We are a start-up that supplies rehabilitation clinics. Our patients have paralysed legs but good arms. They need a lower limb rehabilitation exoskeleton, worn over clothing, that lets them stand up, walk and sit down between parallel bars or on crutches. Eight clinics are waiting, and the first units must be with users this year, so a late redesign of one part must not scrap expensive tooling.

One therapist fits the device to several patients a day, with the patient seated. Patients wear ordinary laced running shoes. If power fails, nobody may collapse, and a helper must be able to lower the patient with both hands free. Stopping must not depend on software. The device will be assessed to IEC 60601-1 and IEC 60601-2-78.

We design and assemble in house. Around us are machine shops, foundries, moulders, sheet-metal and forging firms, printing bureaus, upholsterers and electronics assemblers.

| Need | Target or limit |
|---|---|
| Volume | 40 a year |
| Wearer's mass | up to 100 kg |
| Hip joint to knee joint | 400 to 470 mm |
| Knee joint to floor, shod in the device | 450 to 500 mm |
| Hip breadth, clothed | 340 to 380 mm |
| Hip motion | 25° back to 105° forward |
| Knee motion | straight to 95° |
| Joint speed | at least 100°/s |
| Moment in rising, arms helping with 200 N a side | hip 87 N m, knee 111 N m |
| Load on the ball of one foot | 1000 N |
| Shoe inside (EU 45) | 70 mm wide at heel, 96 mm at ball |
| Overall width, widest setting | 680 mm |
| Mass without shoes and tablet | 23 kg |
| Battery, to suit the clinics' chargers | 25.2 V nominal, 7 h |
| Lowering without battery power | no faster than 20°/s |
| Build cost | 20,000 euros each |
| Tooling in total | 10,000 euros |

---

**What rising asks of a knee**

Walking is the easy case. Rising from a seat takes 111 N m at each knee and 87 N m at each hip, and it sizes the drives. The second load is a step: 1000 N on one foot. The foot stands well inboard of the leg frame, so every link also bends sideways.

Width rules out the obvious drive. A round servomotor with gearhead and brake on the joint axis is about 150 mm long. Two of them beside a 380 mm pelvis already make 680 mm, before any cover. I need a flat drive.

A flat 90 x 27 mm motor coaxial with a flat 100:1 strain-wave reducer is the next candidate. With the flexspline held, the ratio is 101, so 1.2 N m peak at 65% efficiency gives 79 N m: too little. Motor, brake, reducer, flange and two side plates would also stack to 77 mm. I lay the motor 105 mm along the thigh instead and join it to the reducer by a toothed belt, 18 to 30 teeth. The ratio becomes 168.3, and the speed 3000 x 6 / 168.3 = 107°/s. The 65% is assumed. With 20 teeth the knee's 111 N m would need 61%; with 18, 1.2 x 168.3 x 0.55 = 111 N m, so 55% is enough. At 65% the peak would be 131 N m, so the controller caps the current at 118 N m, set for each drive on the bench, to spare the reducer. The drive is 60 mm thick. Continuous torque is only 53 N m, so rising uses the motor's short-term peak.

The hip needs less, but all four drives are alike except for their stop rings and the cable fittings at the hips. At 40 devices a year that makes 160 drives: one set of spares and one bench procedure.

The reducer's own crossed-roller ring carries the output. Its flange leaves through a neck 48 mm wide and 12 mm thick at the root. The foot's load acts about 80 mm inboard of it, 80 N m; I allow 90. The section modulus is 1152 mm³, so the stress is 78 MPa in 7075 aluminium. Polyurethane pads stop the swing just beyond the controller's limits, and metal lands stand behind them.

**Lengths that lock without friction**

The two drives of a thigh point at each other and are tied by two 4 mm slide plates, 64 mm apart between their middles. Clamps alone would leave the patient standing on friction. A ball lock pin therefore goes through the knee drive and both plates, every 10 mm from 390 to 490 mm, and two cam levers take out the play. With the longest shank, a 1000 N step lies 100 mm inboard of the plates' middle. That is 1.6 kN in each plate as a couple, plus 0.5 kN of weight: 86 MPa under the 6 mm pin.

The shank is a milled strut, 27.9 x 15 mm, leaning inward by 9° toward the ankle. A collar on its cam lever drops into seats 7.5 mm apart. At the strut's 12 mm lightening holes, the step bends it sideways by 64 N m (108 MPa). With the load on the ball and the ankle at its stop, 133 N m fore and aft adds 74 MPa. With the direct load it comes to about 186 MPa there. At the stud's hole the clamp adds its own bending, and I estimate 218 MPa.

At the pelvis, each leg hangs on a grooved arm that slides in a crossbeam for width and in a hip bracket for depth. Cam levers hold both, but with friction alone a slip could make a standing patient fall. So each lever has a lock collar like the shank's, with seats 7 mm apart for width and 7.5 mm for depth. A step puts 1000 x sin 27° = 454 N on the depth lock, less than half of what the shank's carries. In the crossbeam the seats are cut 2.5 mm deep into a floor thickened there from 4 to 9 mm. How well the locks hold is still to be tested. The crossbeam carries two milled saddles, and these carry a 4 mm back plate for the corset's buckles. The saddles are needed: both hips together put 174 N m into the back, and a bare plate 178 mm wide would see 367 MPa where it is whole and about 840 MPa beside its windows, which 7075 does not carry.

**The foot inside the shoe**

A driven ankle would help push-off. The bought reducer, motor and brake of one drive weigh 1.59 kg, so two more add 3.2 kg at the worst place. I use springs. The foot bracket's tongue stands between two opposed springs, each preloaded to about 100 N and acting 32 mm from the pin. The foot leaves square only above 3.2 N m, so a limp foot does not trail its toe, and it swings 15° each way.

The bracket must enter a heel only 70 mm wide. It leans in and sweeps forward under the arch, where it screws to a 2.5 mm plate on the shoe's floor. It is 5 mm plate of 450 HB, laser-cut and bent. The foot's middle lies 51 mm inboard of the pin, so the step alone gives 51,000 / 242 = 211 MPa. With twist from the ball I estimate 450 MPa, still to be tested. Aluminium this thin would be close to its yield and soon fatigue.

**When the power goes**

Each motor has a spring-applied 1 N m brake, which is 168 N m at the joint. The stop button on one handle cuts the supply of the relay coils and the brakes directly. A turn knob on the back unit, which works only while the stop is latched, lifts the brakes and stays set. It draws on the main battery or a small reserve battery. The same line shorts the motor phases, so the motors act as dampers: 111 N m against an estimated 475 N m s is 0.234 rad/s, or 13.4°/s.

The supply is a 25.2 V pack of 290 Wh, with seven groups of four parallel cells in series, in the back unit, with power board, controller and computer. Two power wires and one bus cable serve each leg. They run in the crossbeam, the arm's groove and the hip bracket, cross the hip inside the drive, and make a slack turn between the thigh drives. An arch in the back unit gives the length that pelvis adjustment takes.

**Making forty**

The tooling limit decides the processes. Moulds for the seven different thigh covers alone would use it up, so covers, guards and the back unit's box are printed in PA12. Most structural parts are milled from 7075: castings would need patterns and be weaker. Sheet parts such as the back plate are laser-cut. Back shell and cuff shells are cut flat and shaped warm over simple forms. Motors, reducers, brakes, encoders, bearings, belts, levers and buckles are bought.

Each leg is built on the bench. The drives are closed on their belt side first. The harness is laid while their inner sides are open, then the inner plates with the brakes go on. The leg's plugs go ahead of its arm through the crossbeam, and it comes off the same way. Once the knee guard and gaiter are off, a shank comes away with two screws and two latching dowels, without a press.

**Verdicts**

- Volume: met in the choice of processes; none needs a larger batch.
- Wearer of 100 kg: missed. The pelvis frame is a weak spot at the widest setting; in walking I estimate an amplitude of 122 MPa in the arm's bend and a peak of 224 MPa at the end of the crossbeam's slot. These figures leave out the locks' seats and the floor added for them. A crack could drop the patient, so both places need more metal, sized by a fatigue sum for anodised 7075 that counts the seats; that adds mass. The strut belongs in the same sum: its 186 MPa leaves out the notch effect of the lightening holes, which may have to go.
- Hip to knee: met, 390 to 490 mm for 400 to 470.
- Knee to floor: met, 443 to 517 mm for 450 to 500. Taller patients are a weak spot. With the knee at 0.285 of stature and 30 mm of sole, plate and insoles, 517 mm suits about 171 cm. Beyond that the knee sits above the joint, and a longer strut is needed.
- Hip breadth: met between the legs, missed at the back shell. Covers stand 321 to 419 mm apart; the sling's screws leave 400 mm at the widest. The padded back shell is only 269 mm wide inside, so its wings must spring open round a broad pelvis; that is to be tested. Even the brief's narrowest hips are 71 mm wider, so the shell must be formed wider, to patients measured at its height. Shell, pad and corset add 49 mm to the patient's width there, so their room between the covers must be checked for the narrowest and the broadest: someone 380 mm wide at that height would need 429 mm, 10 more than the covers leave, so the pelvic arms would need more travel.
- Motion: met, hip 30° back to 120° forward (25° and 105° asked), knee 0 to 110° (95° asked).
- Speed: 107°/s at the motor's 3000 rpm. That is only 7% above the limit, and the motor slows as the battery drains: to be tested on a nearly empty one.
- Rising: hip met on calculation for a single rise, 118 N m against 87; the motors' heating over repeated rises is to be tested. Knee to be tested: the capped 118 against 111 leaves only 6% in hand, the efficiency is assumed and must reach 55%, the reducer works at its peak limit, and the patient's arms must help.
- Ball of the foot, 1000 N: to be tested, bracket first.
- Shoe: the plate fits, about 60 mm wide at the heel and 88 mm at the ball. The bracket draws the shoe's soft side outward by some 25 mm near the collar, so lacing is to be tested.
- Width: met, about 610 mm of 680 over the thigh levers at the widest setting.
- Mass: missed. I estimate 26.6 kg, 16% over. Four full-size drives with brakes are the price of rising and of safe power loss. I see no cheap cure: can the clinics work with 26.6 kg or slightly more?
- Battery: voltage met. Seven hours allows an average of 41 W; to be tested.
- Lowering: 13.4°/s calculated against 20; to be tested.
- Power failure: the brakes' 168 N m exceeds the knee's 111. But they act through the belt, and a torn belt would drop the patient: a brake must sit on the reducer's input shaft and close if the belt tears.
- Fitting a seated patient: levers and pins need no tools, cuff shims a hex key; reach and time are to be tested.
- Units this year: not shown; suppliers must confirm delivery times. A late change scraps a simple form at most.
- IEC 60601-1 and 60601-2-78: to be tested.
- Build cost and tooling: not costed; I need quotations for both before release. Four like drives, bought reducers and motors, printed covers and the absence of moulds serve them.

The model that follows doesn't yet have the stronger frame, the wider shell and the brake behind the belt. I won't release it without them.

design.py (build123d, millimetres) builds the pieces and their assembly, and ends with product, the parts list, where each made piece names the folder of its shop programs. Its other words: bodies: what moves as one, the first standing still; joins: how the copies of a body hold; joints: a tree, each at 0 in the pose drawn; stops: copies that meet at the end of a range; couples: gears, screws, belts and cables; followers: pushed along until they touch; springs: their two ends; cables: drawn only; order: each copy with the way it comes from, and how far; show: about six seconds of the product at work; slings: cloth or cord fast to two bodies; carries: the load of its use; yearly: how many are made in a year; spec: the ratings, loads, sizes and flows of such a product; drives: what moves each axis; tools: tool points with their payload; balances: it walks, flies, swims or balances. Part 1 of 5:

FILE: design.py
"""Lower-limb rehabilitation exoskeleton: driven hips and knees, sprung ankles, lengths set by hand."""

import functools
import math

from build123d import *


LEFT, RIGHT = 1, -1
SIDES = (LEFT, RIGHT)
BOTH = (1, -1)

# ---- Skeleton and stance
LEG_X = 213                       # middle plane of a thigh
THIGH, SHANK, ANKLE_Z = 430, 380, 115
ANKLE_X, FOOT_X = 167, 116
HIP_RANGE, KNEE_RANGE, ANKLE_SWING = (-30, 120), (0, 110), 15
OVERRUN = 1.5                     # the stop pads lie this far beyond the controller's limits, the hard stops 0.8 further
THIGH_RANGE, THIGH_STEP = (390, 490), 10
SHANK_TRAVEL, SHANK_STEP = (-52.5, 22.5), 7.5
WIDTH_TRAVEL, WIDTH_STEP = (-14, 35), 7
DEPTH_TRAVEL, DEPTH_STEP = (-15, 15), 7.5
HIP_ANGLE = {LEFT: 12, RIGHT: -5}
KNEE_ANGLE = {LEFT: 10}
LEG_RISE = THIGH * math.cos(math.radians(HIP_ANGLE[LEFT])) + SHANK * math.cos(math.radians(HIP_ANGLE[LEFT] - KNEE_ANGLE[LEFT]))
KNEE_ANGLE[RIGHT] = HIP_ANGLE[RIGHT] + math.degrees(math.acos((LEG_RISE - THIGH * math.cos(math.radians(HIP_ANGLE[RIGHT]))) / SHANK))
HIP_Z = ANKLE_Z + LEG_RISE

# ---- ISO metric threads, ISO 273 clearance holes, ISO 10642 countersinks; screws are of class 10.9, set with medium threadlocker
PITCH = {3: 0.5, 4: 0.7, 5: 0.8, 6: 1, 8: 1.25, 16: 1, 18: 1}
CLEAR = {3: 3.4, 4: 4.5, 5: 5.5, 6: 6.6, 8: 8.4}
SINK = 2.24
LEAD_IN = 0.4
SEAM_W, SEAM_DEPTH = 0.8, 0.3     # rows of stitches

# ---- Drive module, four alike: Z is the joint's axis from the inner face outward, X points to mid-thigh
DRIVE_T, DRIVE_R, DRIVE_L = 60, 59, 190
PLATE_T, INNER_RECESS, OUTER_RECESS = 2.5, 1.5, 1.2
WALL, POCKET_R = 2.5, 5.5
WEB_Z, WEB_TOP, RIM_Z = 41.5, 45, DRIVE_T - PLATE_T
MOUTH_X, MOUTH_Z, SLIT_Z = 50, 24, 27                       # wall and cover are open where the output swings
NOTCH_W, NOTCH_Z = 48, 16                                   # cable way in the end wall
GUIDE_X, GUIDE_Y = (132, 180), 47
GUIDES = [(x, way * GUIDE_Y) for x in GUIDE_X for way in BOTH]
COVER_X, COVER_Y = 62, 48
COVER_SPOTS = [(COVER_X, way * COVER_Y) for way in BOTH]
PLATE_SPOTS = [(x, way * 53.5) for x in (55, 143) for way in BOTH]
BARREL_SPOTS = [(54 * math.cos(math.radians(a)), 54 * math.sin(math.radians(a))) for a in (105, 165, 195, 255)]
CLAMP_X = (146, 180)
INDEX_X, INDEX_Y, INDEX_D = 145, 32, 6                      # between motor and servo board
INDEX_SPOTS, INDEX_HOLE = [(INDEX_X, way * INDEX_Y) for way in BOTH], INDEX_D + 0.1
INDEX_GRIP, INDEX_TIP = 70, 7                               # the pin's balls lock behind the inner slide plate
FLANK_Z = (23, 37)                                          # tapped holes in the narrow faces
VENT_X = (20, 40, 80, 100, 160)

# Flat strain-wave unit, size 25, 100:1, with its crossed-roller bearing
REDUCER_R, REDUCER_Z, FLEX_Z, REDUCER_RATIO = 55, 23.5, 38.5, 100
REDUCER_PCR, OUTPUT_PCR, REDUCER_SCREWS = 51, 38, 12
SPLINE_R, SPLINE_Z = 32, 19.5
WAVE_BORE, WAVE_Z, WAVE_PCR = 24, (22, 28.5), 15
CORD, GROOVE_W, GROOVE_H, FLEX_RING_R = 1.5, 2.2, 1.15, 43
# Input shaft on two 6801 bearings, with a 14 x 22 x 4 lip seal
INPUT_BEARING, SEAL = (12, 21, 5), (14, 22, 4)
BEARING_Z, TIGHT = (14.5, 39), 0.01
BEARING_SEAT, FLOATING_SEAT = INPUT_BEARING[1] - TIGHT, INPUT_BEARING[1] + TIGHT
WAVE_SPRING = (18, 20.8, 0.6)                               # fitted; it is 1.3 high when free
SEAL_Z = BEARING_Z[1] - SEAL[2]
COLLAR_Z, SHAFT_HOLLOW = 31, (7, 24)
# Belt HTD 340-5M-9 on 18 and 30 teeth; the roller's eccentric post sets 339 to 341; keys DIN 6885 A 3 x 3 x 6
BELT_PITCH, MOTOR_TEETH, INPUT_TEETH, BELT_W, BELT_T, BELT_Z = 5, 18, 30, 9, 1.7, 46.8
MOTOR_X = 104.7
SEAT_D, SEAT_Z, HUB_Z, END_THREAD = 10, 45.6, 53.5, 8.5
KEY_W, KEY_L, KEY_DEPTH, HUB_KEYWAY, KEY_Z = 3, 6, 1.8, 1.4, 47
ROLLER, ROLLER_AT, ROLLER_Z, ROLLER_THROW = (15, 32, 9), (56, 14.1), BELT_Z, 1.5      # as wide as the belt, and larger than the small pulley
POST_Z, POST_SEAT, SPANNER_SPOTS = (47.5, 57), 53.5, [(-3.4, 3.9), (-3.4, -3.9)]      # a pin spanner turns and holds the post
# Flat outer-rotor motor, brake and ring encoder
MOTOR_R, MOTOR_L, MOTOR_PILOT, MOTOR_PCR = 45, 27, 28, 20
BRAKE_R, BRAKE_L, BRAKE_PCR = 28, 11, 22
# A cup stands between the rotor and all leads, and clips those of the motor: radius, direction and diameter of three phases and the sensor lead
CUP_GAP, CUP_T, CUP_TOP, CUP_OPEN, CUP_X, CUP_CLIP_Z = 1, 1, 37, 40, VENT_X[3], (27, 32)
MOTOR_LEADS = [(48.5, -21.5, 2.2), (48.5, -26, 2.2), (48.5, -30.5, 2.2), (51.5, 75, 2.6)]
RING_R, RING_T = (14, 22), 2
HEAD_SPOTS = [(25 * math.cos(math.radians(a)), 25 * math.sin(math.radians(a))) for a in (30, 54)]
# Servo board on four ledges behind the motor
BOARD_T = 1.6
SERVO_SIZE, SERVO_HOLES, SERVO_X, SERVO_Z, SERVO_LEDGE = (34, 78), (26, 69), 169, 37, 30.5
# Output flange and its tang, which takes the hip bracket or the shank head
FLANGE_R, FLANGE_Z, COUNTERBORE, SPIGOT_H = 43.5, 7.5, 4.2, 2
SHIELD_BORE, SHIELD_T = 62, 0.5
TANG_W, TANG_T, TANG_END, TANG_HOLES = 28, 30, 111, (86, 103)
TANG_Z = FLANGE_Z + TANG_T / 2
FORK_X = 78
# The neck thickens as it leaves the reducer, and sweeps up to the tang outside the housing: 78 MPa at its root under a step's 90 N m sideways, 122 under 140
NECK_W, NECK_TAPER, NECK_ROOT_R = 48, (54, 74), 5
NECK_T, NECK_RAMP, NECK_RAMP_R, NECK_BLEND = 16, (48, 58), 20, 9
# Two dowels take that moment without friction: 140 N m is 7 kN on each, 73 MPa in the shank head's cheeks
DOWEL_D, DOWEL_X, DOWEL_SPAN, HIP_DOWEL_L, SHANK_DOWEL_L = 6, sum(TANG_HOLES) / 2, 20, 20, 45
DOWEL_SEAT, DOWEL_HOLE = DOWEL_D - 2 * TIGHT, DOWEL_D + 2 * TIGHT
# The shank's dowels slide in by hand and latch behind the far cheek, so that the shank comes off without a press
SHANK_DOWEL_D, DOWEL_HEAD, DOWEL_TIP, DOWEL_LATCH = DOWEL_D - 0.06, (9, 1.5), 6, (4, 2, 0.8)
# A drum turns with the flange and shuts the slit that the neck swings in
SHUTTER_R, SHUTTER_T, SHUTTER_Z = 58.4, 1.4, (9, 23.3)
# Each pad stands proud of a metal land, which takes the drive's peak torque (2.4 kN, 120 MPa) once the pad has given a quarter
STOP_R, STOP_Z, PAD, PAD_PROUD = (47, 56.3), 13.5, (6, 6, 3), 0.75
PAD_X, LAND_X, LAND_R = 42.2, 47.4, 2.1

# ---- Thigh slide. The index pin goes through the knee drive and both plates, so that they carry a sideways moment as a couple:
# 140 N m is 2.2 kN in each, 15 MPa at its windows and 92 MPa under the pin
SLIDE_T, SLIDE_W, SLIDE_X, SLIDE_STEP = 4, 110, (120, 383), 1.7
GUIDE_D, GUIDE_HEAD = 8, 12
TICK_W, TICK_DEPTH = 1, 0.3
# Cam levers with M6 studs: washer's diameter, pivot's height, cam's radius, handle's length, stud's length
LONG_LEVER, SHORT_LEVER = (17, 15, 8.5, 65, 18), (15, 12, 7, 44, 17)

# ---- Covers
COVER_T, COVER_GAP = 1.5, 0.6
LOWER_COVER = (72.4, 126.4, 9.7)                            # width, depth, corner radius
UPPER_COVER = tuple(size + k * (COVER_T + COVER_GAP) for size, k in zip(LOWER_COVER, (2, 2, 1)))
COVER_OUT = (UPPER_COVER[0] - DRIVE_T) / 2
UPPER_END, LOWER_END, BAND_L, SEAM_Z = 222, 274, 26, 2
RIB_PITCH, RIB_GAP, RIB_DEPTH = 7, 2.5, 0.5
FINGER_ROOM = 25                                            # ISO 13854: left between the neck and each end of the hip's slit
SCALE_Y, SWING_ROOM = (-48, -30), 4                         # the thigh's scale; the covers stay clear of what swings, even at the hard stops
# Knee guard: distance below the knee, inner face, outer face, front, corner radius
GUARD_ROWS = [(-30, -9, 69, 68, 12), (6, -9, 71, 68, 12), (42, -9, 74, 68, 14), (78, -9.5, 72, 64, 17), (114, -5, 65, 57, 19), (150, 1, 55, 46, 19)]
GUARD_T, GUARD_X, GUARD_Y = 1.5, 130, (-12, 12)
HEM_W, HEM_T = 10, 0.8                                      # raised hems along the edges of the guards
# Hip hood: distance up the bracket, inner face, outer face, top, corner radius
HOOD_ROWS = [(44, -32, 47, 44, 14), (74, -32, 46, 42, 16), (104, -32, 38, 35, 14), (134, -32, 29, 25, 6)]
HOOD_Y, HOOD_X, HOOD_SEAT = 122, (-11, 7), 3
HOOD_BAND, HOOD_BAND_T = (98, 112), 1.5                     # the tie round the hood's neck
TIE_L, TIE_LEAN = 76, 50                                    # its two loose ends
# Gaiters of stretch fabric shut each joint: at the hip a cap from the hood over the barrel; behind the knee a panel that folds, and a skirt that closes the guard
GAITER_T, GAITER_BAND, HIP_GAITER_START, HIP_GAITER_END = 1.2, 8, 20, 34      # the cap starts that many degrees past the neck
KNEE_GAITER_X, KNEE_GAITER_RIM, KNEE_GAITER_REAR = (-72, 90, 140), 24, (78, 73, 66, 60, 51, 40)      # its back at each row of the guard

# ---- Shank: X runs down from the knee, Z outward
STRUT_LEAN, STRUT_W, STRUT_T, STRUT_FOOT = 9, 27.9, 15, (348, -17)
STRUT_TOP, STRUT_STUD, HEAD_END = -176, -116, -84           # along the strut from the spring barrel
HEAD_W, HEAD_WEB, HEAD_FACE = 44, 6, -STRUT_T / 2 - 0.1
CHEEK_END = -99                                             # the ankle block's ears pass under the head's web
HEAD_POCKET, HEAD_POCKET_FLOOR = (-218, -191, -16, 16), 3   # lightens the head under the knee guard
LOCK_D, LOCK_DEPTH, LOCK_RIM, LOCK_LIP = 10, 2.5, 1.5, 2    # a collar on the lever's washer sits in one of a row of seats
KEEPER_X, KEEPER_L, KEEPER_T, KEEPER_HOLES = -134, 28, 2, (16, 36)
# Ankle: its origin is the pin
BARREL_X, BARREL_R, BARREL_L = -32, 11, 80
BARREL_BORE, RIM_BORE, SHOULDER_Y = 15, 17, 21              # each plunger's rim rests on a shoulder when the foot is square
BLOCK_T, BLOCK_W, BLOCK_SEAT, BLOCK_END, BLOCK_TIP_W = 21.6, 58, -43.5, 13, 12
BLOCK_SCREWS, EAR_TOP = (-18, -38), -44                     # along the strut; two pairs of screws take the foot's sideways moment as a couple
ANKLE_PAD_T, ANKLE_PAD_TOP = 3, -24
CLEVIS_W, CLEVIS_FLOOR = 8.3, 14
TONGUE_SLOT, TONGUE_SLOT_X = (26, 8.1), -26.5               # from the clevis's floor into the barrel, so that both cheeks stay whole
PIN_D, PIN_THREAD, BUSH_D, TONGUE_R = 10, 9, 12, 6
PIN_HEAD = (13, 1.5)                                        # sunk flush on the wearer's side
PIN_SHORT = 0.05                                            # so that its screw ties the cheeks without end float
THRUST_D, THRUST_T = 26, 1.5                                # the bushes' flanges take the foot's sideways moment
# 18 N/mm, preloaded to 100 N: the foot leaves square at 3.2 N m (a limp foot in its shoe makes 1.4) and meets its stop at 8.
# The wire works between 325 and 720 MPa in a step of 12 degrees, and has 815 at the stop
SPRING_D, SPRING_WIRE, SPRING_COILS, SPRING_FREE = 12.5, 2.2, 12, 50.5
PLUNGER_FLOOR, PLUNGER_RIM, SPRING_SEAT = 2, 2.5, 13
CAP_D, CAP_FLOOR, CAP_THREAD, CAP_RELIEF, CAP_L, CAP_KEY = 18, 53, 7, (2, 16.6), 16, 6      # each cap is a cup round its spring
# The stirrup leans in and sweeps forward, so that it enters the shoe ahead of the heel counter. 1000 N on the ball, with the ankle
# at its stop, is 450 MPa in it and 80 on the stop. Its rear and front edges count from the ankle to the rear
STIRRUP_T, STIRRUP_R, STIRRUP_LEAN = 5, 16, 16              # plate of 450 HB bends at 3 thicknesses or more
UPRIGHT_EDGES, TREAD_EDGES, TREAD_X = (10, -48), (-18, -80), 19
ARCH_X, ARCH_ENDS = (-13, 8), (6, -96)                      # the stirrup's foot runs along under the arch and backs the foot plate
STIRRUP_HOLES, FOOT_SCREW_SUNK = [(-4, -3), (8, -38), (-4, -87)], 0.5      # outward of the foot's middle, and behind the ankle
SOLE_Z, FOOT_PLATE_T, INSOLE_T = 21, 2.5, 2                 # the plate lies flat on the shoe's floor, in place of the shoe's own insole
BALL_Y, FOOT_MASS_Y = -133, -60
FOOT_PLAN = (58, -212, 30, 44)                              # heel, toe, half widths at ankle and ball
# Shoe, EU 45: 70 wide inside the heel counter and 96 at the ball. Height, plan, and how far the stirrup draws the soft quarter outward
SHOE_ROWS = [(18, 68, -227, 38, 52, 0), (40, 69, -222, 38, 50, 5), (56, 68, -180, 38, 43, 11), (74, 66, -122, 37, 36, 18), (96, 63, -78, 35, 32, 26), (124, 60, -58, 33, 30, 28)]
SOLE_ROWS = [(-1, 72, -222, 43, 52, 0), (12, 73, -231, 44, 54.5, 0), (27, 72, -232, 41.5, 54, 2)]
QUARTER_Y = (40, 9, -70, -120)                              # where that begins, is whole, and ends
EYELETS, EYELET_X = [(-150, 60), (-130, 66), (-110, 74), (-92, 82), (-76, 91)], 23
TOE_BUMPER = [(30, 10), (7, 37, 5)]

# ---- Cuffs: X points outward, Y to the rear, Z along the leg
THIGH_CUFF_R, THIGH_CUFF_H, THIGH_CUFF_X = 72, 150, 92
SHIN_CUFF_R, SHIN_CUFF_H, SHIN_CUFF_X = 67, 132, 104
CUFF_Y, SHIN_CUFF_DROP, SHIN_ARM_Z = -4, 167, (13, 27)
STRAP_T, SHELL_T, LINER_T, TAB_T, LADDER_T = 3, 2, 6, 2, 2
STRAP_Z, STRAP_H, PAD_H = 33, 52, 62
# The cuffs stand closed on a slim leg. Each shell is thin polypropylene, clamped only at its back, so that its wings
# open to a thigh of 180 or a calf of 140; the arm stands clear of them
THIGH_OPEN_R, SHIN_OPEN_R = 100, 80
CUFF_BACK, CUFF_SCREWS, CUFF_PLATE_T, CUFF_PLATE_H = (70, 110), (78, 102), 2, 76
STRAP_PAD_T = SHELL_T + CUFF_PLATE_T
CUFF_ARM_T, CUFF_ARM_H, THIGH_ARM_FOOT = 9, 24, 7
# Shims wait under the arm's screw heads; each one moved under its foot sets the cuff back for a limb 20 thicker
SHIM_T, SHIM_H, THIGH_SHIMS, SHIN_SHIMS = 10, 16, 2, 1
LADDER_ANGLE, STRAP_ANGLE, BUCKLE_ANGLE = 14, 167, 312
TAIL_H, TAIL_HOLES = 28, range(STRAP_ANGLE, 30, -22)        # each strap's tail lies behind the shell, and its holes let the cuff out by 160
STRAP_NUT_D, STRAP_NUT_L, STRAP_HOLE = 5.5, 4.5, 5.7
LADDER_W, LADDER_Z, RIVET_D = 18, 3.4, 5
BUCKLE_BASE, BUCKLE_SPOTS = 1.2, [(-7, 0), (7, 0)]

# ---- Pelvis: Y runs up the slant from the hip axis, Z is square to it
SLANT_ANGLE, SLANT_L = 27, 230
ARM_X = LEG_X - DRIVE_T / 2 + TANG_Z
ARM_END_X, ARM_END_Y, ARM_BEND = 40, 128, 27
ARM_FLOOR, ARM_TOP, ARM_GROOVE, ARM_LINER_T = -1, 10.6, 16, 3
ARM_TAIL_X, ARM_TAIL_FLOOR, ARM_TAIL_R = 80, -11, 7         # the groove is deeper in the tail, which stays inside the crossbeam
ARM_STUDS = [(95, SLANT_L), (ARM_X, 158)]
LINER_SPOTS = [(52, SLANT_L + 11.3), (140, SLANT_L - 11.3), (ARM_X + 11.3, 140)]
CHANNEL_W, CHANNEL_Z, CLAMP_T = TANG_T + 0.2, TANG_W / 2, 5
BRACKET_X, BRACKET_END, BRACKET_TOP, DUCT_W = (-29, 26), 187, 21, 5
BRACKET_SPOTS = [(x, y) for x in (-24.5, 19.5) for y in (87, 111, 178)]
BEAM_L, BEAM_W, BEAM_WAIST, BEAM_LID_T = 290, 52, 38, 3
BEAM_SLOT = 7.5                                             # the channel guides the arm, and the stud meets only the slot's ends
BEAM_FLOOR, BEAM_CLAMP_T, BEAM_CLAMP_X = 4, 9, 70         # the floor is thicker at both ends, where the levers' collars have their seats
SADDLE_X, SADDLE_T, BEAM_SCREW_Y, BEAM_LID_X = 38, 14, 20.5, 134
SOCKET_Z, SOCKET_D, SOCKET_BORE, SOCKET_L, GROMMET_D = 48, 32, 18, 170, 14
HANDLE_D, HANDLE_WALL, HANDLE_X, HANDLE_R, HANDLE_RISE, HANDLE_LEAN = 25, 3, (48, 162), 60, 185, 18
NUT_X, NUT_ANGLES, CAP_SCREW_Z = (57, 76), (70, 0), 7
HANDLE_SCREWS = [(x, angle) for x in NUT_X for angle in NUT_ANGLES]
NUT_BORE, NUT_L = 8.5, 12                                   # ring nuts inside the handles
GRIP_D, GRIP_BORE, SWITCH_CAP_L, SWITCH_CAP_SEAT, SWITCH_D, SWITCH_SUNK = 33, 24, 48, 20, 16, 5
SWITCH_L, MUSHROOM_D, MUSHROOM_Z = 24, 26, (9, 17)          # the stop's head stands clear of the guard collar by more than its stroke

# ---- Back and corset: heights are from the hip axis
BACK_Y, BACK_FLAT, WAIST_X, WAIST_Z, FRONT_Y, FRONT_FLAT = 140, 90, 147, 12, -112, 50
BACK_SHELL_T, BACK_PAD_T, PAD_BORDER = 2.5, 10, 10
BACK_PLATE_T, BACK_PLATE_W, BACK_PLATE_Z = 4, 178, (WAIST_Z + 3, 456)
# The saddles reach down to the waist buckles and back the plate at both strap lines: 174 N m in rising is 90 MPa across it, and 160 beside their toes
SADDLE_HOLES_Z = (66, 156)
BACK_CLIP_Z, BACK_CLIP_Y, WAIST_CLIP_X, CLIP_FOOT_ANGLE = 262, 178, 62, 14
CORSET_T, TAPE_T, WEBBING_T, WEBBING_H, WEBBING_Z = 3, 4, 1.5, 48, (WAIST_Z + 25, WAIST_Z + 111)
CORSET_H, PATCH_Z = (133, 157), (WAIST_Z - 35, WAIST_Z + 152)      # the belt's height in front and at the side
PANEL_T, FLAP_T, STRAP_END_Y = 4, 2, 70
LOOP_SIZE, LOOP_WIRE, LOOP_R, LOOP_X = (14, 56), 4, 4, 38.5
LOOP_BARS = (LOOP_X - LOOP_SIZE[0] / 2, LOOP_X + LOOP_SIZE[0] / 2)
SLING_T, SLING_GAP, SLING_R, SLING_DEPTH, SLING_DROOP = 1.5, 0.1, 60, 145, 40
SLING_W, SLING_END_W, SLING_SEWN, SLING_SPARE = 100, 40, 32, 15
ANCHOR_T, ANCHOR_L, ANCHOR_BAR, ANCHOR_SLOT = 3, 42, 8, 5
SLEEVE_D, SLEEVE_L = 10, 14                                 # the sling's steel anchors swivel on two sleeves that stand on the drives
# Rear box: X points to the wearer's right, Y up, Z to the rear
BOX_SIZE, BOX_DEPTH, BOX_T, BOX_R, BOX_Z = (176, 280), 74, 2.5, 14, 315
BOX_SPOTS = [(i * 78, j * 130) for i in BOTH for j in BOTH]
BOX_STUDS = [(way * (BOX_SIZE[0] / 2 + 0.5), 129, 16) for way in BOTH]      # a cap screw in each side takes a shoulder strap
LID_SIZE, LID_T = (196, 298), 1
BATTERY, BATTERY_Y, BATTERY_PAD_T = (146, 136, 42), 54, 2
DECK_Z, DECK_T, DECK_W, DECK_LIP, SPACER_STUD = 45, 1.5, 169, 16, 6
SIDE_PAD = (126, 32, 3)                                     # foam between the pack and the deck's spacers
DECK_SPOTS = [(i * (BATTERY[0] / 2 + 6), BATTERY_Y + j * 52) for i in BOTH for j in BOTH]
POWER_SIZE, POWER_HOLES, POWER_Y = (140, 90), (130, 80), -68
CONTROL_SIZE, CONTROL_HOLES, CONTROL_X = (60, 85), (50, 75), 36
POWER_SPOTS = [(i * POWER_HOLES[0] / 2, POWER_Y + j * POWER_HOLES[1] / 2) for i in (1, 0, -1) for j in BOTH]
CONTROL_SPOTS = [(k * CONTROL_X + i * CONTROL_HOLES[0] / 2, BATTERY_Y + j * CONTROL_HOLES[1] / 2) for k in BOTH for i in BOTH for j in BOTH]
STANDOFF_D, STANDOFF_L = 4.2, 8
PANEL_Y, PANEL_Z = -112, 50                                 # main switch and charging socket
RELEASE_Y, WELL_D, WELL_DEPTH = -86, 30, 14                 # the brake release's knob is sunk in a well, in the wall opposite the main switch
RESERVE, RESERVE_Z, SHELF_X = (141, 28, 16), 54, (56, 64)   # its own battery lies on two shelves under the lid
RESERVE_Y = BOX_SIZE[1] / 2 - BOX_T - RESERVE[1] / 2
DECK_LIP_END = -40                                          # the lower lip stops 6 short of the pack's leads
DUMP, DUMP_AT = (21, 16, 5), (-62, -125)                    # braking resistor in a TO-247 case, cooled by the back plate
CUTOUT, CUTOUT_X, CUTOUT_TAB = (10, 14, 5), 10, 1.5         # a thermal fuse in series with it lies on its case, under the same screw
TABLET, CLIP_X, CLIP_Y, CLIP_SEAT = (125, 210, 8), 45, 113, 6

# ---- Harness, and the sockets on the three boards
WIRE_D, WIRE_PITCH, WIRE_Z, PLUG_Z = 3.6, 3.9, 4.9, 1.5
TRUNK = [(0, 0), (80, -39), (114, -39), (140, -27)]         # from the hip's axis round the brake
TRUNK_LANE, TRUNK_CLIPS = 2.4, (0.7, 0.5)                   # a clip lies this far along each of the first two runs
ENCODER_LEAD_Y, LEAD_CLIP_X = 36, 84
BEAM_WAY = (-20, 20, -14, 10)
SERVO_PLUGS = {"supply": (-7.5, 25.3), "onward": (7.5, 25.3), "motor": (0, -5.5), "bus in": (-11, -8.5), "bus out": (11, -8.5), "sensors": (-12, -22), "encoder": (12, -22), "brake": (0, -32)}
POWER_PLUGS = {"battery": (-52, 26), "left leg": (-40, -26), "right leg": (-14, -26), "left bus": (14, -26), "right bus": (34, -26), "main switch": (58, -26), "stop": (56, -12),
               "release": (60, 0), "reserve": (3, 21), "resistor": (-24.5, -37), "controller": (44, 30)}
CONTROL_PLUGS = {"bus": (8, -36), "step": (-12, -36), "computer": (-20, 8)}


# ---------------------------------------------------------------- features that many pieces share

UP, DOWN = (0, 0, 1), (0, 0, -1)
FOOTED = (Align.CENTER, Align.CENTER, Align.MIN)


def polar(radius, angle, centre=(0, 0)):
    return (centre[0] + radius * math.cos(math.radians(angle)), centre[1] + radius * math.sin(math.radians(angle)))


def bolt_circle(radius, count, start=0, centre=(0, 0)):
    return [polar(radius, start + 360 * k / count, centre) for k in range(count)]


def facing(at, way):
    """A place at a point, with its z along a direction."""
    return Plane(origin=at, z_dir=way).location


def level(z):
    return Plane.XY.offset(z)


def field(x0, x1, y0, y1, radius=0, mode=Mode.ADD):
    """A rectangle between two corners, in the sketch at hand."""
    with Locations(((x0 + x1) / 2, (y0 + y1) / 2)):
        if radius:
            RectangleRounded(abs(x1 - x0), abs(y1 - y0), radius, mode=mode)
        else:
            Rectangle(abs(x1 - x0), abs(y1 - y0), mode=mode)


def slot(a, b, width, mode=Mode.ADD):
    SlotCenterPoint(((a[0] + b[0]) / 2, (a[1] + b[1]) / 2), b, width, mode=mode)


def slab(x0, x1, y0, y1, z0, z1, radius=0, mode=Mode.ADD):
    """A block or pocket with rounded upright corners, in the part at hand."""
    with BuildSketch(level(min(z0, z1))) as plan:
        field(x0, x1, y0, y1, radius)
    extrude(plan.sketch, abs(z1 - z0), mode=mode)


def figure(corners, plane=Plane.XY):
    """A closed outline through corners (u, v) or (u, v, radius)."""
    if sum(a[0] * b[1] - a[1] * b[0] for a, b in zip(corners, corners[1:] + corners[:1])) < 0:
        corners = corners[::-1]
    with BuildSketch(plane) as outline:
        Polygon(*[c[:2] for c in corners], align=None)
        for u, v, radius in (c for c in corners if len(c) == 3):
            fillet(outline.vertices().sort_by_distance((u, v, 0))[0], radius)
    return outline.sketch


def symmetric(half):
    return half + [(-c[0], *c[1:]) for c in half[::-1] if c[0]]


def both_flanks(half):
    """The corners of an outline that is symmetric about X."""
    return half + [(c[0], -c[1], *c[2:]) for c in half[::-1]]


def lathe(corners, mode=Mode.ADD):
    """Revolves a half section (radius, z) about Z, in the part at hand."""
    revolve(figure(corners, Plane.XZ), Axis.Z, mode=mode)


def rounds(spots, diameter, z0, z1, mode=Mode.ADD):
    with Locations(*[(x, y, min(z0, z1)) for x, y in spots]):
        Cylinder(diameter / 2, abs(z1 - z0), align=FOOTED, mode=mode)


def holes(mouths, way, diameter, depth):
    with Locations(*[facing(at, way) for at in mouths]):
        Cylinder(diameter / 2, depth, align=FOOTED, mode=Mode.SUBTRACT)


def tapped(mouths, way, size, depth):
    """Blind threads; the core hole goes two pitches deeper."""
    holes(mouths, way, size, depth)
    holes(mouths, way, size - PITCH[size], depth + 2 * PITCH[size])


def funnels(mouths, way, diameter, width):
    """A 45 degree chamfer at the mouth of each hole."""
    with Locations(*[facing(at, way) for at in mouths]):
        Cone(diameter / 2 + width, diameter / 2, width, align=FOOTED, mode=Mode.SUBTRACT)


def countersunk(mouths, way, size, depth):
    holes(mouths, way, CLEAR[size], depth)
    funnels(mouths, way, CLEAR[size], (SINK * size - CLEAR[size]) / 2)


def at_z(spots, z):
    return [(x, y, z) for x, y in spots]


def milled_corners(radius):
    """Rounds the outer corners of the sketch at hand; with a negative radius, its inner corners."""
    offset(amount=-radius)
    offset(amount=radius)


def mirrored(piece, plane):
    with BuildPart() as other:
        mirror(piece, plane)
    return other.part


def seen(outline, reach=600):
    """All that lies behind and in front of an outline."""
    with BuildPart() as prism:
        extrude(outline, reach, both=True)
    return prism.part


def wrap(path, thickness, outline):
    """Sheet that stands outside a path in plan, trimmed to a prism, with square-cut edges; in the part at hand."""
    for edge in path:
        wall = Face.extrude(edge.moved(Pos(0, 0, -590)), (0, 0, 1180))
        for face in ShapeList(wall.intersect(outline) or []).faces():
            add(Solid.thicken(face, thickness, Vector(face.center().X, face.center().Y, 0)))


# ---------------------------------------------------------------- standard parts

def hex_socket(across, z, depth):
    with BuildSketch(level(z)) as key:
        RegularPolygon(across / 2, 6, major_radius=False)
    extrude(key.sketch, -depth, mode=Mode.SUBTRACT)


def shank_of(size, length):
    return [(0, -length), (0.39 * size, -length), (size / 2, 0.11 * size - length)]


@functools.cache
def make_cap_screw(size, length):
    head, key = {3: (5.5, 2.5), 4: (7, 3), 5: (8.5, 4), 6: (10, 5)}[size]
    with BuildPart() as screw:
        lathe(shank_of(size, length) + [(size / 2, 0), (head / 2, 0), (head / 2, 0.9 * size), (0.45 * head, size), (0, size)])
        hex_socket(key, size, 0.55 * size)
    return screw.part


@functools.cache
def make_button_screw(size, length):
    head, key = {3: (5.7, 2), 4: (7.6, 2.5), 5: (9.5, 3), 6: (10.5, 4), 8: (14, 5)}[size]
    high = 0.55 * size
    with BuildPart() as screw:
        with BuildSketch(Plane.XZ):
            with BuildLine():
                Polyline((0.24 * head, high), (0, high), *shank_of(size, length), (size / 2, 0), (head / 2, 0), (head / 2, 0.15 * high))
                ThreePointArc((head / 2, 0.15 * high), (0.39 * head, 0.64 * high), (0.24 * head, high))
            make_face()
        revolve(axis=Axis.Z)
        hex_socket(key, high, 0.6 * high)
    return screw.part


@functools.cache
def make_sunk_screw(size, length):
    with BuildPart() as screw:
        lathe(shank_of(size, length) + [(size / 2, (1 - SINK) * size / 2), (SINK * size / 2, 0), (0, 0)])
        hex_socket({3: 2, 4: 2.5, 5: 3}[size], 0, 0.44 * size)
    return screw.part


@functools.cache
def make_ring(bore, outside, width):
    with BuildPart() as ring:
        Cylinder(outside / 2, width, align=FOOTED)
        Hole(bore / 2)
    return ring.part


def make_inner_ring(bore, outside, width):
    return make_ring(bore, bore + 0.32 * (outside - bore), width)


def make_outer_ring(bore, outside, width):
    return make_ring(bore + 0.36 * (outside - bore), outside, width)


def make_o_ring(bore):
    with BuildPart() as ring:
        Torus((bore + CORD) / 2, CORD / 2)
    return ring.part


@functools.cache
def make_rivet(grip, size=RIVET_D):
    head, high = 0.875 * size, 0.6 * size
    with BuildPart() as rivet:
        with BuildSketch(Plane.XZ):
            with BuildLine():
                Polyline((head, 0), (size / 2, 0), (size / 2, -grip), (head, -grip))
                TangentArc((0, -grip - high), (head, -grip), tangent=(1, 0))
                Line((0, -grip - high), (0, high))
                TangentArc((0, high), (head, 0), tangent=(1, 0))
            make_face()
        revolve(axis=Axis.Z)
    return rivet.part


def make_insert(size, length):
    with BuildPart() as insert:
        lathe([(size / 2, 0), (size / 2 + 0.5, 0), (size / 2 + 0.5, -length), (size / 2, -length)])
    return insert.part


def make_clinch_nut():
    with BuildPart() as nut:
        lathe([(1.5, -0.9), (STANDOFF_D / 2, -0.9), (STANDOFF_D / 2, 0), (3.2, 0), (3.2, 1.5), (1.5, 1.5)])
    return nut.part


def make_lip_seal():
    lip, case, width = SEAL[0] / 2, SEAL[1] / 2, SEAL[2]
    with BuildPart() as seal:
        lathe([(lip, 0.5), (lip + 1.2, 0.5), (lip + 2, width - 1), (case - 1, width - 1), (case - 1, 0), (case, 0), (case, width), (lip + 1.2, width), (lip, 1.5)])
    return seal.part


def make_key():
    with BuildPart() as key:
        with BuildSketch(Plane.YZ.offset(SEAT_D / 2 - KEY_DEPTH)):
            with Locations((0, KEY_Z + KEY_L / 2)):
                SlotOverall(KEY_L, KEY_W, rotation=90)
        extrude(amount=KEY_W)
    return key.part


def make_dowel(length):
    with BuildPart() as dowel:
        Cylinder(DOWEL_D / 2, length)
        chamfer(dowel.edges().filter_by(GeomType.CIRCLE), LEAD_IN)
    return dowel.part


def make_shank_dowel():
    radius, head, tip, (length, width, proud) = SHANK_DOWEL_D / 2, DOWEL_HEAD[0] / 2, -SHANK_DOWEL_L - DOWEL_TIP, DOWEL_LATCH
    with BuildPart() as dowel:
        lathe([(0, tip), (radius - LEAD_IN, tip), (radius, tip + LEAD_IN), (radius, 0), (head, 0), (head, DOWEL_HEAD[1]), (0, DOWEL_HEAD[1])])
        # its sprung latch is drawn in one with it
        extrude(figure([(0, -SHANK_DOWEL_L), (radius + proud, -SHANK_DOWEL_L), (radius - LEAD_IN, -SHANK_DOWEL_L - length)], Plane.XZ), width / 2, both=True)
    return dowel.part


def make_guide_screw():
    with BuildPart() as screw:
        lathe(shank_of(5, 8) + [(2.5, 0), (GUIDE_D / 2, 0), (GUIDE_D / 2, 5), (GUIDE_HEAD / 2, 5), (GUIDE_HEAD / 2, 6.5), (0, 6.5)])
        hex_socket(4, 6.5, 3)
    return screw.part


def make_index_pin():
    tip = -INDEX_GRIP - INDEX_TIP      # its two balls are drawn released
    with BuildPart() as pin:
        lathe([(0, tip), (2.4, tip), (INDEX_D / 2, tip + 1), (INDEX_D / 2, 0), (6, 0), (6, 8, 2), (11, 11, 2), (11, 19, 4), (0, 19)])
    return pin.part


def make_lever_stud(washer, pivot, cam, handle, stud):
    with BuildPart() as part:
        lathe(shank_of(6, stud) + [(3, 0), (washer / 2, 0), (washer / 2, 2), (washer / 2 - 2.5, pivot - cam), (2.5, pivot - cam), (2.5, pivot), (0, pivot)])
        with Locations((0, 0, pivot)):
            Cylinder(cam / 2, 2 * cam - 1, rotation=(90, 0, 0))
    return part.part


def make_lever(washer, pivot, cam, handle, stud):
    throw, width = 0.6, 2 * cam - 1
    with BuildPart() as lever:
        with BuildSketch(Plane.XZ):
            with BuildLine():
                Spline((2, pivot + cam - 2), (0.25 * handle, pivot + 5), (0.7 * handle, pivot + 11), (handle, pivot + 9))
                ThreePointArc((handle, pivot + 9), (handle + 1.4, pivot + 6.5), (handle - 1, pivot + 5))
                Spline((handle - 1, pivot + 5), (0.7 * handle, pivot + 5), (0.25 * handle, pivot - 1), (2, pivot - 3))
                Line((2, pivot - 3), (2, pivot + cam - 2))
            make_face()
            with Locations((0, pivot - throw)):
                Circle(cam - throw)
        extrude(amount=width / 2, both=True)
        holes([(0, -width, pivot)], (0, 1, 0), cam + 0.1, 2 * width)
        # the slot's two ends meet the stud when the lever is shut and when it stands open
        slab(-2 * cam, 2.5, -2.6, 2.6, 0, pivot + 2.5, mode=Mode.SUBTRACT)
    return lever.part


def make_spacer():
    with BuildPart() as spacer:
        with BuildSketch():
            RegularPolygon(3.5, 6, major_radius=False, rotation=30)
        extrude(amount=DECK_Z)
        rounds([(0, 0)], 4, -SPACER_STUD, 0)
        holes([(0, 0, DECK_Z)], DOWN, 4, 10)
    return spacer.part


def make_cable_clip():
    with BuildPart() as clip:
        with BuildSketch(Plane.YZ):
            field(-8, 8, 0, 5.6, 0.4)
            field(-6.6, 6.6, 0.5, 4.4, 1, Mode.SUBTRACT)
            field(-1, 1, 4, 6, mode=Mode.SUBTRACT)      # the leads are pressed in between its two lips
        extrude(amount=6, both=True)
    return clip.part


def make_edge_grommet():
    with BuildPart() as grommet:
        for grow, z0, z1, mode in ((0.2, 0, BEAM_LID_T, Mode.ADD), (2, BEAM_LID_T, BEAM_LID_T + 1, Mode.ADD), (-1, 0, BEAM_LID_T + 1, Mode.SUBTRACT)):
            slab(*[edge + math.copysign(1, edge) * grow for edge in BEAM_WAY], z0, z1, 5 + grow, mode)
    return grommet.part


# ---------------------------------------------------------------- drive module

AXIS = [(0, 0)]
MOTOR_AT = (MOTOR_X, 0)
REDUCER_SPOTS = bolt_circle(REDUCER_PCR, REDUCER_SCREWS)
OUTPUT_SPOTS = bolt_circle(OUTPUT_PCR, REDUCER_SCREWS, 15)
WAVE_SPOTS = bolt_circle(WAVE_PCR, 4, 45)
MOTOR_SPOTS = bolt_circle(MOTOR_PCR, 3, 0, MOTOR_AT)
BRAKE_SPOTS = bolt_circle(BRAKE_PCR, 3, 0, MOTOR_AT)
SERVO_SPOTS = [(SERVO_X + i * SERVO_HOLES[0] / 2, j * SERVO_HOLES[1] / 2) for i in BOTH for j in BOTH]
POST_AT = (ROLLER_AT[0] + ROLLER_THROW, ROLLER_AT[1])
# Directions of the output's tang as it meets its two stop pads, in the left hip and in the right knee
HIP_SWEEP = (90 + SLANT_ANGLE + HIP_RANGE[0] - OVERRUN, 90 + SLANT_ANGLE + HIP_RANGE[1] + OVERRUN)
KNEE_SWEEP = (180 - KNEE_RANGE[1] - OVERRUN, 180 - KNEE_RANGE[0] + OVERRUN)
HIP_STOP_SPOTS = [polar(REDUCER_PCR, a) for a in (-60, -30, 0, 30)]
KNEE_STOP_SPOTS = [polar(REDUCER_PCR, a) for a in (-120, -90, -30, 0)]
DOWEL_Z = [TANG_Z + way * DOWEL_SPAN / 2 for way in BOTH]


def module_plan(inset=0):
    with BuildSketch() as plan:
        Circle(DRIVE_R - inset)
        field(0, DRIVE_L - inset, inset - DRIVE_R, DRIVE_R - inset)
        fillet(plan.vertices().group_by(Axis.X)[-1], 4)
    return plan.sketch


def module_room(z, ledges=False, pilot=False, barrel_bosses=False):
    """The housing's pocket in plan, between its screw bosses."""
    with BuildSketch(level(z)) as room:
        add(module_plan(WALL))
        for spots, radius in ((GUIDES, 5.5), (COVER_SPOTS, 5), (PLATE_SPOTS, 3.5)):
            for x, y in spots:
                SlotCenterPoint((x, y + math.copysign(10, y)), (x, y), 2 * radius, mode=Mode.SUBTRACT)
        for way in BOTH:
            field(GUIDE_X[1], DRIVE_L, way * (GUIDE_Y - 5.5), way * DRIVE_R, mode=Mode.SUBTRACT)
            if ledges:
                for x0, x1 in ((SERVO_X - 17, SERVO_X - 9), (SERVO_X + 9, DRIVE_L + 10)):
                    field(x0, x1, way * SERVO_LEDGE, way * (DRIVE_R + 10), 3.5, Mode.SUBTRACT)
                field(GUIDE_X[0], SERVO_X - 12, way * (GUIDE_Y - 5.5), way * DRIVE_R, mode=Mode.SUBTRACT)
        if barrel_bosses:
            with Locations(*BARREL_SPOTS):
                Circle(3.5, mode=Mode.SUBTRACT)
        if pilot:
            field(-DRIVE_R, 28, -DRIVE_R, DRIVE_R, mode=Mode.SUBTRACT)
            Circle(REDUCER_R + 0.02)
        milled_corners(POCKET_R)
    return room.sketch


def make_drive_housing():
    with BuildPart() as housing:
        with BuildSketch(level(PLATE_T)):
            add(module_plan())
        extrude(amount=RIM_Z - PLATE_T)
        # inner room for reducer, motor and servo board; outer room for the belt
        extrude(module_room(PLATE_T), SERVO_Z - PLATE_T, mode=Mode.SUBTRACT)
        extrude(module_room(SERVO_Z, ledges=True), WEB_Z - 2 - SERVO_Z, mode=Mode.SUBTRACT)
        extrude(module_room(WEB_Z - 2, ledges=True, pilot=True), 2, mode=Mode.SUBTRACT)
        extrude(module_room(WEB_TOP, barrel_bosses=True), RIM_Z - WEB_TOP, mode=Mode.SUBTRACT)
        slab(-DRIVE_R - 1, MOUTH_X, -DRIVE_R - 1, DRIVE_R + 1, 0, MOUTH_Z, mode=Mode.SUBTRACT)
        slab(DRIVE_L - 5, DRIVE_L + 1, -NOTCH_W / 2, NOTCH_W / 2, 0, NOTCH_Z, mode=Mode.SUBTRACT)
        for way in BOTH:
            slab(72, 122, way * 26, way * 51, WEB_Z, WEB_TOP, 6, Mode.SUBTRACT)
            slab(136, 182, way * 11, way * 25, WEB_Z, WEB_TOP, 6, Mode.SUBTRACT)
        slab(61, 85, -20, 4, WEB_Z, WEB_TOP, 6, Mode.SUBTRACT)
        lathe([(15, WEB_Z + 2), (42, WEB_Z + 2), (42, WEB_TOP), (15, WEB_TOP)], Mode.SUBTRACT)      # inside the reducer's screws the web carries only the belt's pull
        # seats of the lip seal and the input bearing
        rounds(AXIS, 28, SEAL_Z, WEB_Z)
        rounds(AXIS, SEAL[1], SEAL_Z, BEARING_Z[1], Mode.SUBTRACT)
        rounds(AXIS, BEARING_SEAT, SEAL_Z, BEARING_Z[1] + INPUT_BEARING[2], Mode.SUBTRACT)
        rounds(AXIS, 18, SEAL_Z, WEB_TOP, Mode.SUBTRACT)
        funnels(at_z(AXIS, SEAL_Z), UP, SEAL[1], LEAD_IN)
        rounds([MOTOR_AT], MOTOR_PILOT, WEB_Z, WEB_TOP, Mode.SUBTRACT)
        funnels(at_z([MOTOR_AT], WEB_Z), UP, MOTOR_PILOT, LEAD_IN)
        countersunk(at_z(REDUCER_SPOTS + MOTOR_SPOTS, WEB_TOP), DOWN, 4, WEB_TOP - WEB_Z)
        # bosses of the tensioner, the cam levers and the index pin
        clamps = [(x, 0) for x in CLAMP_X]
        rounds([POST_AT], 11, WEB_TOP, POST_Z[0])
        rounds(clamps + INDEX_SPOTS, 12, WEB_TOP, RIM_Z)
        with BuildSketch(level(WEB_TOP)):
            field(CLAMP_X[1], DRIVE_L - 1, -6 - POCKET_R, 6 + POCKET_R)
            for way in BOTH:
                field(CLAMP_X[1] - 20, DRIVE_L - WALL, way * 6, way * 30, POCKET_R, Mode.SUBTRACT)
        extrude(amount=RIM_Z - WEB_TOP)
        rounds([POST_AT], 4, WEB_Z, POST_Z[0], Mode.SUBTRACT)
        rounds(clamps, 6, WEB_Z, RIM_Z, Mode.SUBTRACT)
        rounds(INDEX_SPOTS, INDEX_HOLE, WEB_Z, RIM_Z, Mode.SUBTRACT)
        rounds(SERVO_SPOTS, 3, SERVO_Z, WEB_TOP, Mode.SUBTRACT)
        for z, way in ((PLATE_T, UP), (RIM_Z, DOWN)):
            tapped(at_z(GUIDES + COVER_SPOTS, z), way, 5, 11.5)
            tapped(at_z(PLATE_SPOTS, z), way, 3, 7)
        tapped(at_z(BARREL_SPOTS, RIM_Z), DOWN, 3, 7)
        for way in BOTH:
            tapped([(x, way * DRIVE_R, z) for x in (COVER_X, GUIDE_X[0]) for z in FLANK_Z], (0, -way, 0), 5, 10.5)
            holes([(x, way * DRIVE_R, DRIVE_T / 2) for x in VENT_X], (0, -way, 0), 3.2, WALL)
    return housing.part


def side_plate(z, way, depth, fields, screws):
    """A side plate with its recessed face at z; way points into it."""
    with BuildSketch(level(z)) as plan:
        add(module_plan())
    extrude(plan.sketch, PLATE_T, way)
    with BuildSketch(level(z)) as recess:
        Circle(47)
        field(6, DRIVE_R, -DRIVE_R, DRIVE_R, mode=Mode.SUBTRACT)
        fillet(recess.vertices(), 6)
        for box in fields:
            field(*box, 6)
    extrude(recess.sketch, depth, way, mode=Mode.SUBTRACT)
    countersunk(at_z(screws, z), way, 3, PLATE_T)
    holes(at_z(GUIDES, z), way, GUIDE_D + 0.2, PLATE_T)
    holes(at_z(COVER_SPOTS, z), way, CLEAR[5], PLATE_T)


def make_inner_plate():
    with BuildPart() as plate:
        side_plate(0, UP, INNER_RECESS, [(29, 86, -41, 41), (102, 124, -41, -12), (102, 124, 12, 41), (156, 184, -39, 39)], PLATE_SPOTS + HEAD_SPOTS + BRAKE_SPOTS)
        holes(at_z(INDEX_SPOTS, 0), UP, INDEX_HOLE, PLATE_T)
    return plate.part


def make_outer_plate():
    with BuildPart() as plate:
        side_plate(DRIVE_T, DOWN, OUTER_RECESS, [(14, 120, -41, 41), (124, 185, -39, -10), (124, 185, 10, 39)], PLATE_SPOTS + BARREL_SPOTS)      # the clamps bear on the middle land
        holes(at_z([(x, 0) for x in CLAMP_X] + INDEX_SPOTS, DRIVE_T), DOWN, CLEAR[6], PLATE_T)
    return plate.part


def make_output_flange():
    top = SPLINE_Z + SPIGOT_H
    with BuildPart() as flange:
        with BuildSketch(level(FLANGE_Z)) as plan:
            Circle(FLANGE_R)
            add(figure(both_flanks([(0, NECK_W / 2), (NECK_TAPER[0], NECK_W / 2, 4), (NECK_TAPER[1], TANG_W / 2, 12), (TANG_END, TANG_W / 2)])))
            fillet(plan.vertices().filter_by_position(Axis.X, 1, FLANGE_R), NECK_ROOT_R)
        extrude(amount=TANG_T)
        extrude(figure([(-DRIVE_R, SPLINE_Z), (NECK_RAMP[0], SPLINE_Z, NECK_RAMP_R), (NECK_RAMP[1], FLANGE_Z + NECK_T, NECK_RAMP_R), (FORK_X, FLANGE_Z + NECK_T, NECK_BLEND),
                        (FORK_X, DRIVE_T), (-DRIVE_R, DRIVE_T)], Plane.XZ), DRIVE_R, both=True, mode=Mode.SUBTRACT)
        chamfer(flange.edges().filter_by(Axis.Z).group_by(Axis.X)[-1], 1)
        # spigot for the circular spline, O-ring groove, grease room and bearing seat
        lathe([(28, SPLINE_Z), (SPLINE_R - 0.02, SPLINE_Z), (SPLINE_R - 0.02, top - LEAD_IN), (SPLINE_R - 0.02 - LEAD_IN, top), (28, top)])
        for r0, r1, z0, z1 in ((SPLINE_R - 0.02, SPLINE_R + GROOVE_W, SPLINE_Z - GROOVE_H, SPLINE_Z), (14, 28, 13, SPLINE_Z), (RING_R[0] - 0.05, RING_R[1] + 0.2, FLANGE_Z, FLANGE_Z + RING_T)):
            lathe([(r0, z0), (r1, z0), (r1, z1), (r0, z1)], Mode.SUBTRACT)
        rounds(AXIS, FLOATING_SEAT, BEARING_Z[0] - WAVE_SPRING[2], SPLINE_Z, Mode.SUBTRACT)
        rounds(AXIS, 17, 13, SPLINE_Z, Mode.SUBTRACT)
        funnels(at_z(AXIS, SPLINE_Z), DOWN, FLOATING_SEAT, LEAD_IN)
        holes(at_z(OUTPUT_SPOTS, FLANGE_Z), UP, CLEAR[4], SPLINE_Z - FLANGE_Z)
        holes(at_z(OUTPUT_SPOTS, FLANGE_Z), UP, 8, COUNTERBORE)
        holes([(x, -TANG_W / 2, TANG_Z) for x in TANG_HOLES], (0, 1, 0), 8, TANG_W)
        holes([(DOWEL_X, -TANG_W / 2, z) for z in DOWEL_Z], (0, 1, 0), DOWEL_SEAT, TANG_W)
    return flange.part

def make_shutter():
    """Its hub is bonded round the flange, and the neck keys it; the stop ring lies between hub and drum."""
    hub, (low, high) = FLANGE_R + 0.1, SHUTTER_Z
    with BuildPart() as shutter:
        lathe([(hub, low), (SHUTTER_R, low), (SHUTTER_R, high), (SHUTTER_R - SHUTTER_T, high), (SHUTTER_R - SHUTTER_T, low + SHUTTER_T), (hub + SHUTTER_T, low + SHUTTER_T),
               (hub + SHUTTER_T, SPLINE_Z - 3), (hub, SPLINE_Z - 3)])
        slab(0, DRIVE_R, -NECK_W / 2 - 0.2, NECK_W / 2 + 0.2, low, high, mode=Mode.SUBTRACT)
        slab(0, PAD_X, -NECK_W / 2 - 3, NECK_W / 2 + 3, low, high, mode=Mode.SUBTRACT)
        rounds(REDUCER_SPOTS[2:-1], 8, low, high, Mode.SUBTRACT)      # the stop screws stay in reach
    return shutter.part


def make_cable_shield():
    """A smooth ring over the hip flange's counterbores, where the harness crosses them."""
    return make_ring(SHIELD_BORE, 2 * FLANGE_R, SHIELD_T)


def stop_ring(sweep, spots):
    """The part of a ring that the tang never sweeps; each end has a pad's seat and a land."""
    with BuildPart() as ring:
        with BuildSketch(level((STOP_Z - REDUCER_Z) / 2)):
            Circle(STOP_R[1])
            Circle(STOP_R[0], mode=Mode.SUBTRACT)
            add(figure([(0, 0)] + [polar(100, sweep[0] + (sweep[1] - sweep[0]) * k / 3) for k in range(4)]), mode=Mode.SUBTRACT)
            for angle in sweep:
                Rectangle(100, NECK_W + 2 * PAD_PROUD, rotation=angle, align=(Align.MIN, Align.CENTER), mode=Mode.SUBTRACT)
                RectangleRounded(LAND_X, NECK_W + 2 * PAD[2], LAND_R, rotation=angle, align=(Align.MIN, Align.CENTER), mode=Mode.SUBTRACT)
            with Locations(*spots):
                Circle(CLEAR[4] / 2, mode=Mode.SUBTRACT)
        extrude(amount=REDUCER_Z - STOP_Z)
    return ring.part


def make_hip_stop_ring():
    return stop_ring(HIP_SWEEP, HIP_STOP_SPOTS)


def make_knee_stop_ring():
    return stop_ring(KNEE_SWEEP, KNEE_STOP_SPOTS)


def make_stop_pad():
    with BuildPart() as pad:
        slab(-PAD[0] / 2, PAD[0] / 2, -PAD[1] / 2, PAD[1] / 2, 0, PAD[2], 1)
    return pad.part


def pulley_seat():
    """Keyway and end thread of a shaft that carries a pulley."""
    with BuildSketch(Plane.YZ.offset(SEAT_D / 2 - KEY_DEPTH)) as keyway:
        with Locations((0, KEY_Z + 6)):
            SlotOverall(12, KEY_W, rotation=90)
    extrude(keyway.sketch, KEY_W, mode=Mode.SUBTRACT)
    tapped([(0, 0, HUB_Z - 0.2)], DOWN, 3, END_THREAD)


JOURNAL_R = (INPUT_BEARING[0] + TIGHT) / 2
SHAFT_END = [(JOURNAL_R, SEAT_Z - 0.3), (5.7, SEAT_Z), (SEAT_D / 2 - 0.01, SEAT_Z), (SEAT_D / 2 - 0.01, HUB_Z - 0.2 - LEAD_IN), (SEAT_D / 2 - 0.01 - LEAD_IN, HUB_Z - 0.2), (0, HUB_Z - 0.2)]


def make_input_shaft():
    journal, land, pilot, low = JOURNAL_R, SEAL[0] / 2, WAVE_BORE / 2 - 0.01, BEARING_Z[0]
    with BuildPart() as shaft:
        lathe([(0, low), (journal - LEAD_IN, low), (journal, low + LEAD_IN), (journal, SPLINE_Z), (land, SPLINE_Z), (land, WAVE_Z[0] + 2),
               (pilot - LEAD_IN, WAVE_Z[0] + 2), (pilot, WAVE_Z[0] + 2 + LEAD_IN), (pilot, WAVE_Z[1]), (18.5, WAVE_Z[1]), (18.5, COLLAR_Z), (land, COLLAR_Z),
               (land, BEARING_Z[1] - 0.6), (land - 0.3, BEARING_Z[1]), (journal, BEARING_Z[1])] + SHAFT_END)
        holes(at_z(WAVE_SPOTS, COLLAR_Z), DOWN, CLEAR[3], COLLAR_Z - WAVE_Z[1])
        holes(at_z(AXIS, low), UP, *SHAFT_HOLLOW)
        pulley_seat()
    return shaft.part


def pulley_radius(teeth):
    return teeth * BELT_PITCH / math.tau - 0.57     # HTD 5M: the pitch line lies 0.57 above the tips


def pulley(teeth, toothed, flange, windows=()):
    tip = pulley_radius(teeth)
    with BuildPart() as wheel:
        with BuildSketch(level(toothed[0])):
            Circle(tip)
            with PolarLocations(tip, teeth):
                SlotOverall(4.3, 3.2, mode=Mode.SUBTRACT)
        extrude(amount=toothed[1] - toothed[0])
        rounds(AXIS, 2 * round(tip + 2.5), *flange)
        rounds(AXIS, SEAT_D, SEAT_Z, HUB_Z, Mode.SUBTRACT)
        funnels(at_z(AXIS, SEAT_Z), UP, SEAT_D, 0.3)
        rounds(AXIS, 16, HUB_Z, RIM_Z, Mode.SUBTRACT)
        if windows:
            rounds(windows, 8.5, SEAT_Z, RIM_Z, Mode.SUBTRACT)
        slab(0, SEAT_D / 2 + HUB_KEYWAY, -KEY_W / 2, KEY_W / 2, SEAT_Z, HUB_Z, mode=Mode.SUBTRACT)
    return wheel.part


def make_motor_pulley():
    return pulley(MOTOR_TEETH, (SEAT_Z + 1, 56), (SEAT_Z, SEAT_Z + 1))


def make_input_pulley():
    return pulley(INPUT_TEETH, (SEAT_Z, 56), (56, 57), bolt_circle(14.5, 6, 30))


def make_tensioner_post():
    seat, top = (ROLLER[0] + TIGHT) / 2, ROLLER_Z + ROLLER[2]
    with BuildPart() as post:
        lathe([(0, POST_Z[0]), (seat - LEAD_IN, POST_Z[0]), (seat, POST_Z[0] + LEAD_IN), (seat, top), (9, top), (9, POST_Z[1]), (0, POST_Z[1])])
        rounds([(ROLLER_THROW, 0)], 4.2, *POST_Z, Mode.SUBTRACT)
        rounds([(ROLLER_THROW, 0)], 8, POST_SEAT, POST_Z[1], Mode.SUBTRACT)
        rounds(SPANNER_SPOTS, 2.5, POST_SEAT, POST_Z[1], Mode.SUBTRACT)
    return post.part


def belt_spans(back):
    """The belt's three straight runs, anticlockwise, that far outside the pulleys' tips."""
    wheels = [((0, 0), pulley_radius(INPUT_TEETH) + back), (MOTOR_AT, pulley_radius(MOTOR_TEETH) + back), (ROLLER_AT, back - BELT_T - ROLLER[1] / 2)]
    spans = []
    for (a, ra), (b, rb) in zip(wheels, wheels[1:] + wheels[:1]):
        normal = math.degrees(math.atan2(b[1] - a[1], b[0] - a[0]) - math.acos((ra - rb) / math.dist(a, b)))
        spans.append((polar(ra, normal, a), polar(rb, normal, b)))
    return spans


def make_belt():
    with BuildPart() as belt:
        for back, mode in ((BELT_T, Mode.ADD), (0, Mode.SUBTRACT)):
            spans = belt_spans(back)
            with BuildSketch(level(BELT_Z)):
                with BuildLine():
                    for (a, b), (c, _) in zip(spans, spans[1:] + spans[:1]):
                        TangentArc(b, c, tangent=Line(a, b) % 1)
                make_face()
            extrude(amount=BELT_W, dir=UP, mode=mode)
        # teeth on the free runs
        for a, b in belt_spans(0):
            run = Vector(b) - Vector(a)
            spots = [Vector(a) + run.normalized() * s + run.normalized().rotate(Axis.Z, 90) * 0.55 for s in range(13, int(run.length) - 10, BELT_PITCH)]
            rounds([(p.X, p.Y) for p in spots], 3, BELT_Z, BELT_Z + BELT_W)
    return belt.part


def make_flexspline():
    with BuildPart() as spline:
        lathe([(30.9, WAVE_Z[0]), (31.7, WAVE_Z[0]), (31.7, FLEX_Z), (REDUCER_R, FLEX_Z), (REDUCER_R, WEB_Z - LEAD_IN), (REDUCER_R - LEAD_IN, WEB_Z), (FLEX_RING_R + GROOVE_W, WEB_Z),
               (FLEX_RING_R + GROOVE_W, WEB_Z - GROOVE_H), (FLEX_RING_R, WEB_Z - GROOVE_H), (FLEX_RING_R, WEB_Z), (41, WEB_Z), (41, FLEX_Z + 0.8), (30.9, FLEX_Z + 0.8)])
        rounds(REDUCER_SPOTS, CLEAR[4], FLEX_Z, WEB_Z, Mode.SUBTRACT)
    return spline.part


def make_roller_ring():
    middle = (REDUCER_Z + FLEX_Z) / 2
    with BuildPart() as ring:
        lathe([(43.1, REDUCER_Z), (REDUCER_R, REDUCER_Z), (REDUCER_R, FLEX_Z), (43.1, FLEX_Z), (43.1, middle + 3.5), (46.6, middle), (43.1, middle - 3.5)])
        rounds(REDUCER_SPOTS, 4, REDUCER_Z, FLEX_Z, Mode.SUBTRACT)
    return ring.part


def make_circular_spline():
    middle = (REDUCER_Z + FLEX_Z) / 2
    with BuildPart() as spline:
        lathe([(SPLINE_R, SPLINE_Z), (43, SPLINE_Z), (43, middle - 3.5), (46.5, middle), (43, middle + 3.5), (43, FLEX_Z - 1), (33.5, FLEX_Z - 1), (33.5, WAVE_Z[1]), (SPLINE_R, WAVE_Z[1])])
        holes(at_z(OUTPUT_SPOTS, SPLINE_Z), UP, 4, 10)
    return spline.part


def make_wave_generator():
    low, high = WAVE_Z
    with BuildPart() as cam:
        lathe([(WAVE_BORE / 2, low), (24, low), (24, low + 1), (28.5, low + 1), (28.5, low), (30.8, low), (30.8, high), (28.5, high), (28.5, high - 1), (24, high - 1), (24, high), (WAVE_BORE / 2, high)])
        rounds(WAVE_SPOTS, 3, low, high, Mode.SUBTRACT)
    return cam.part
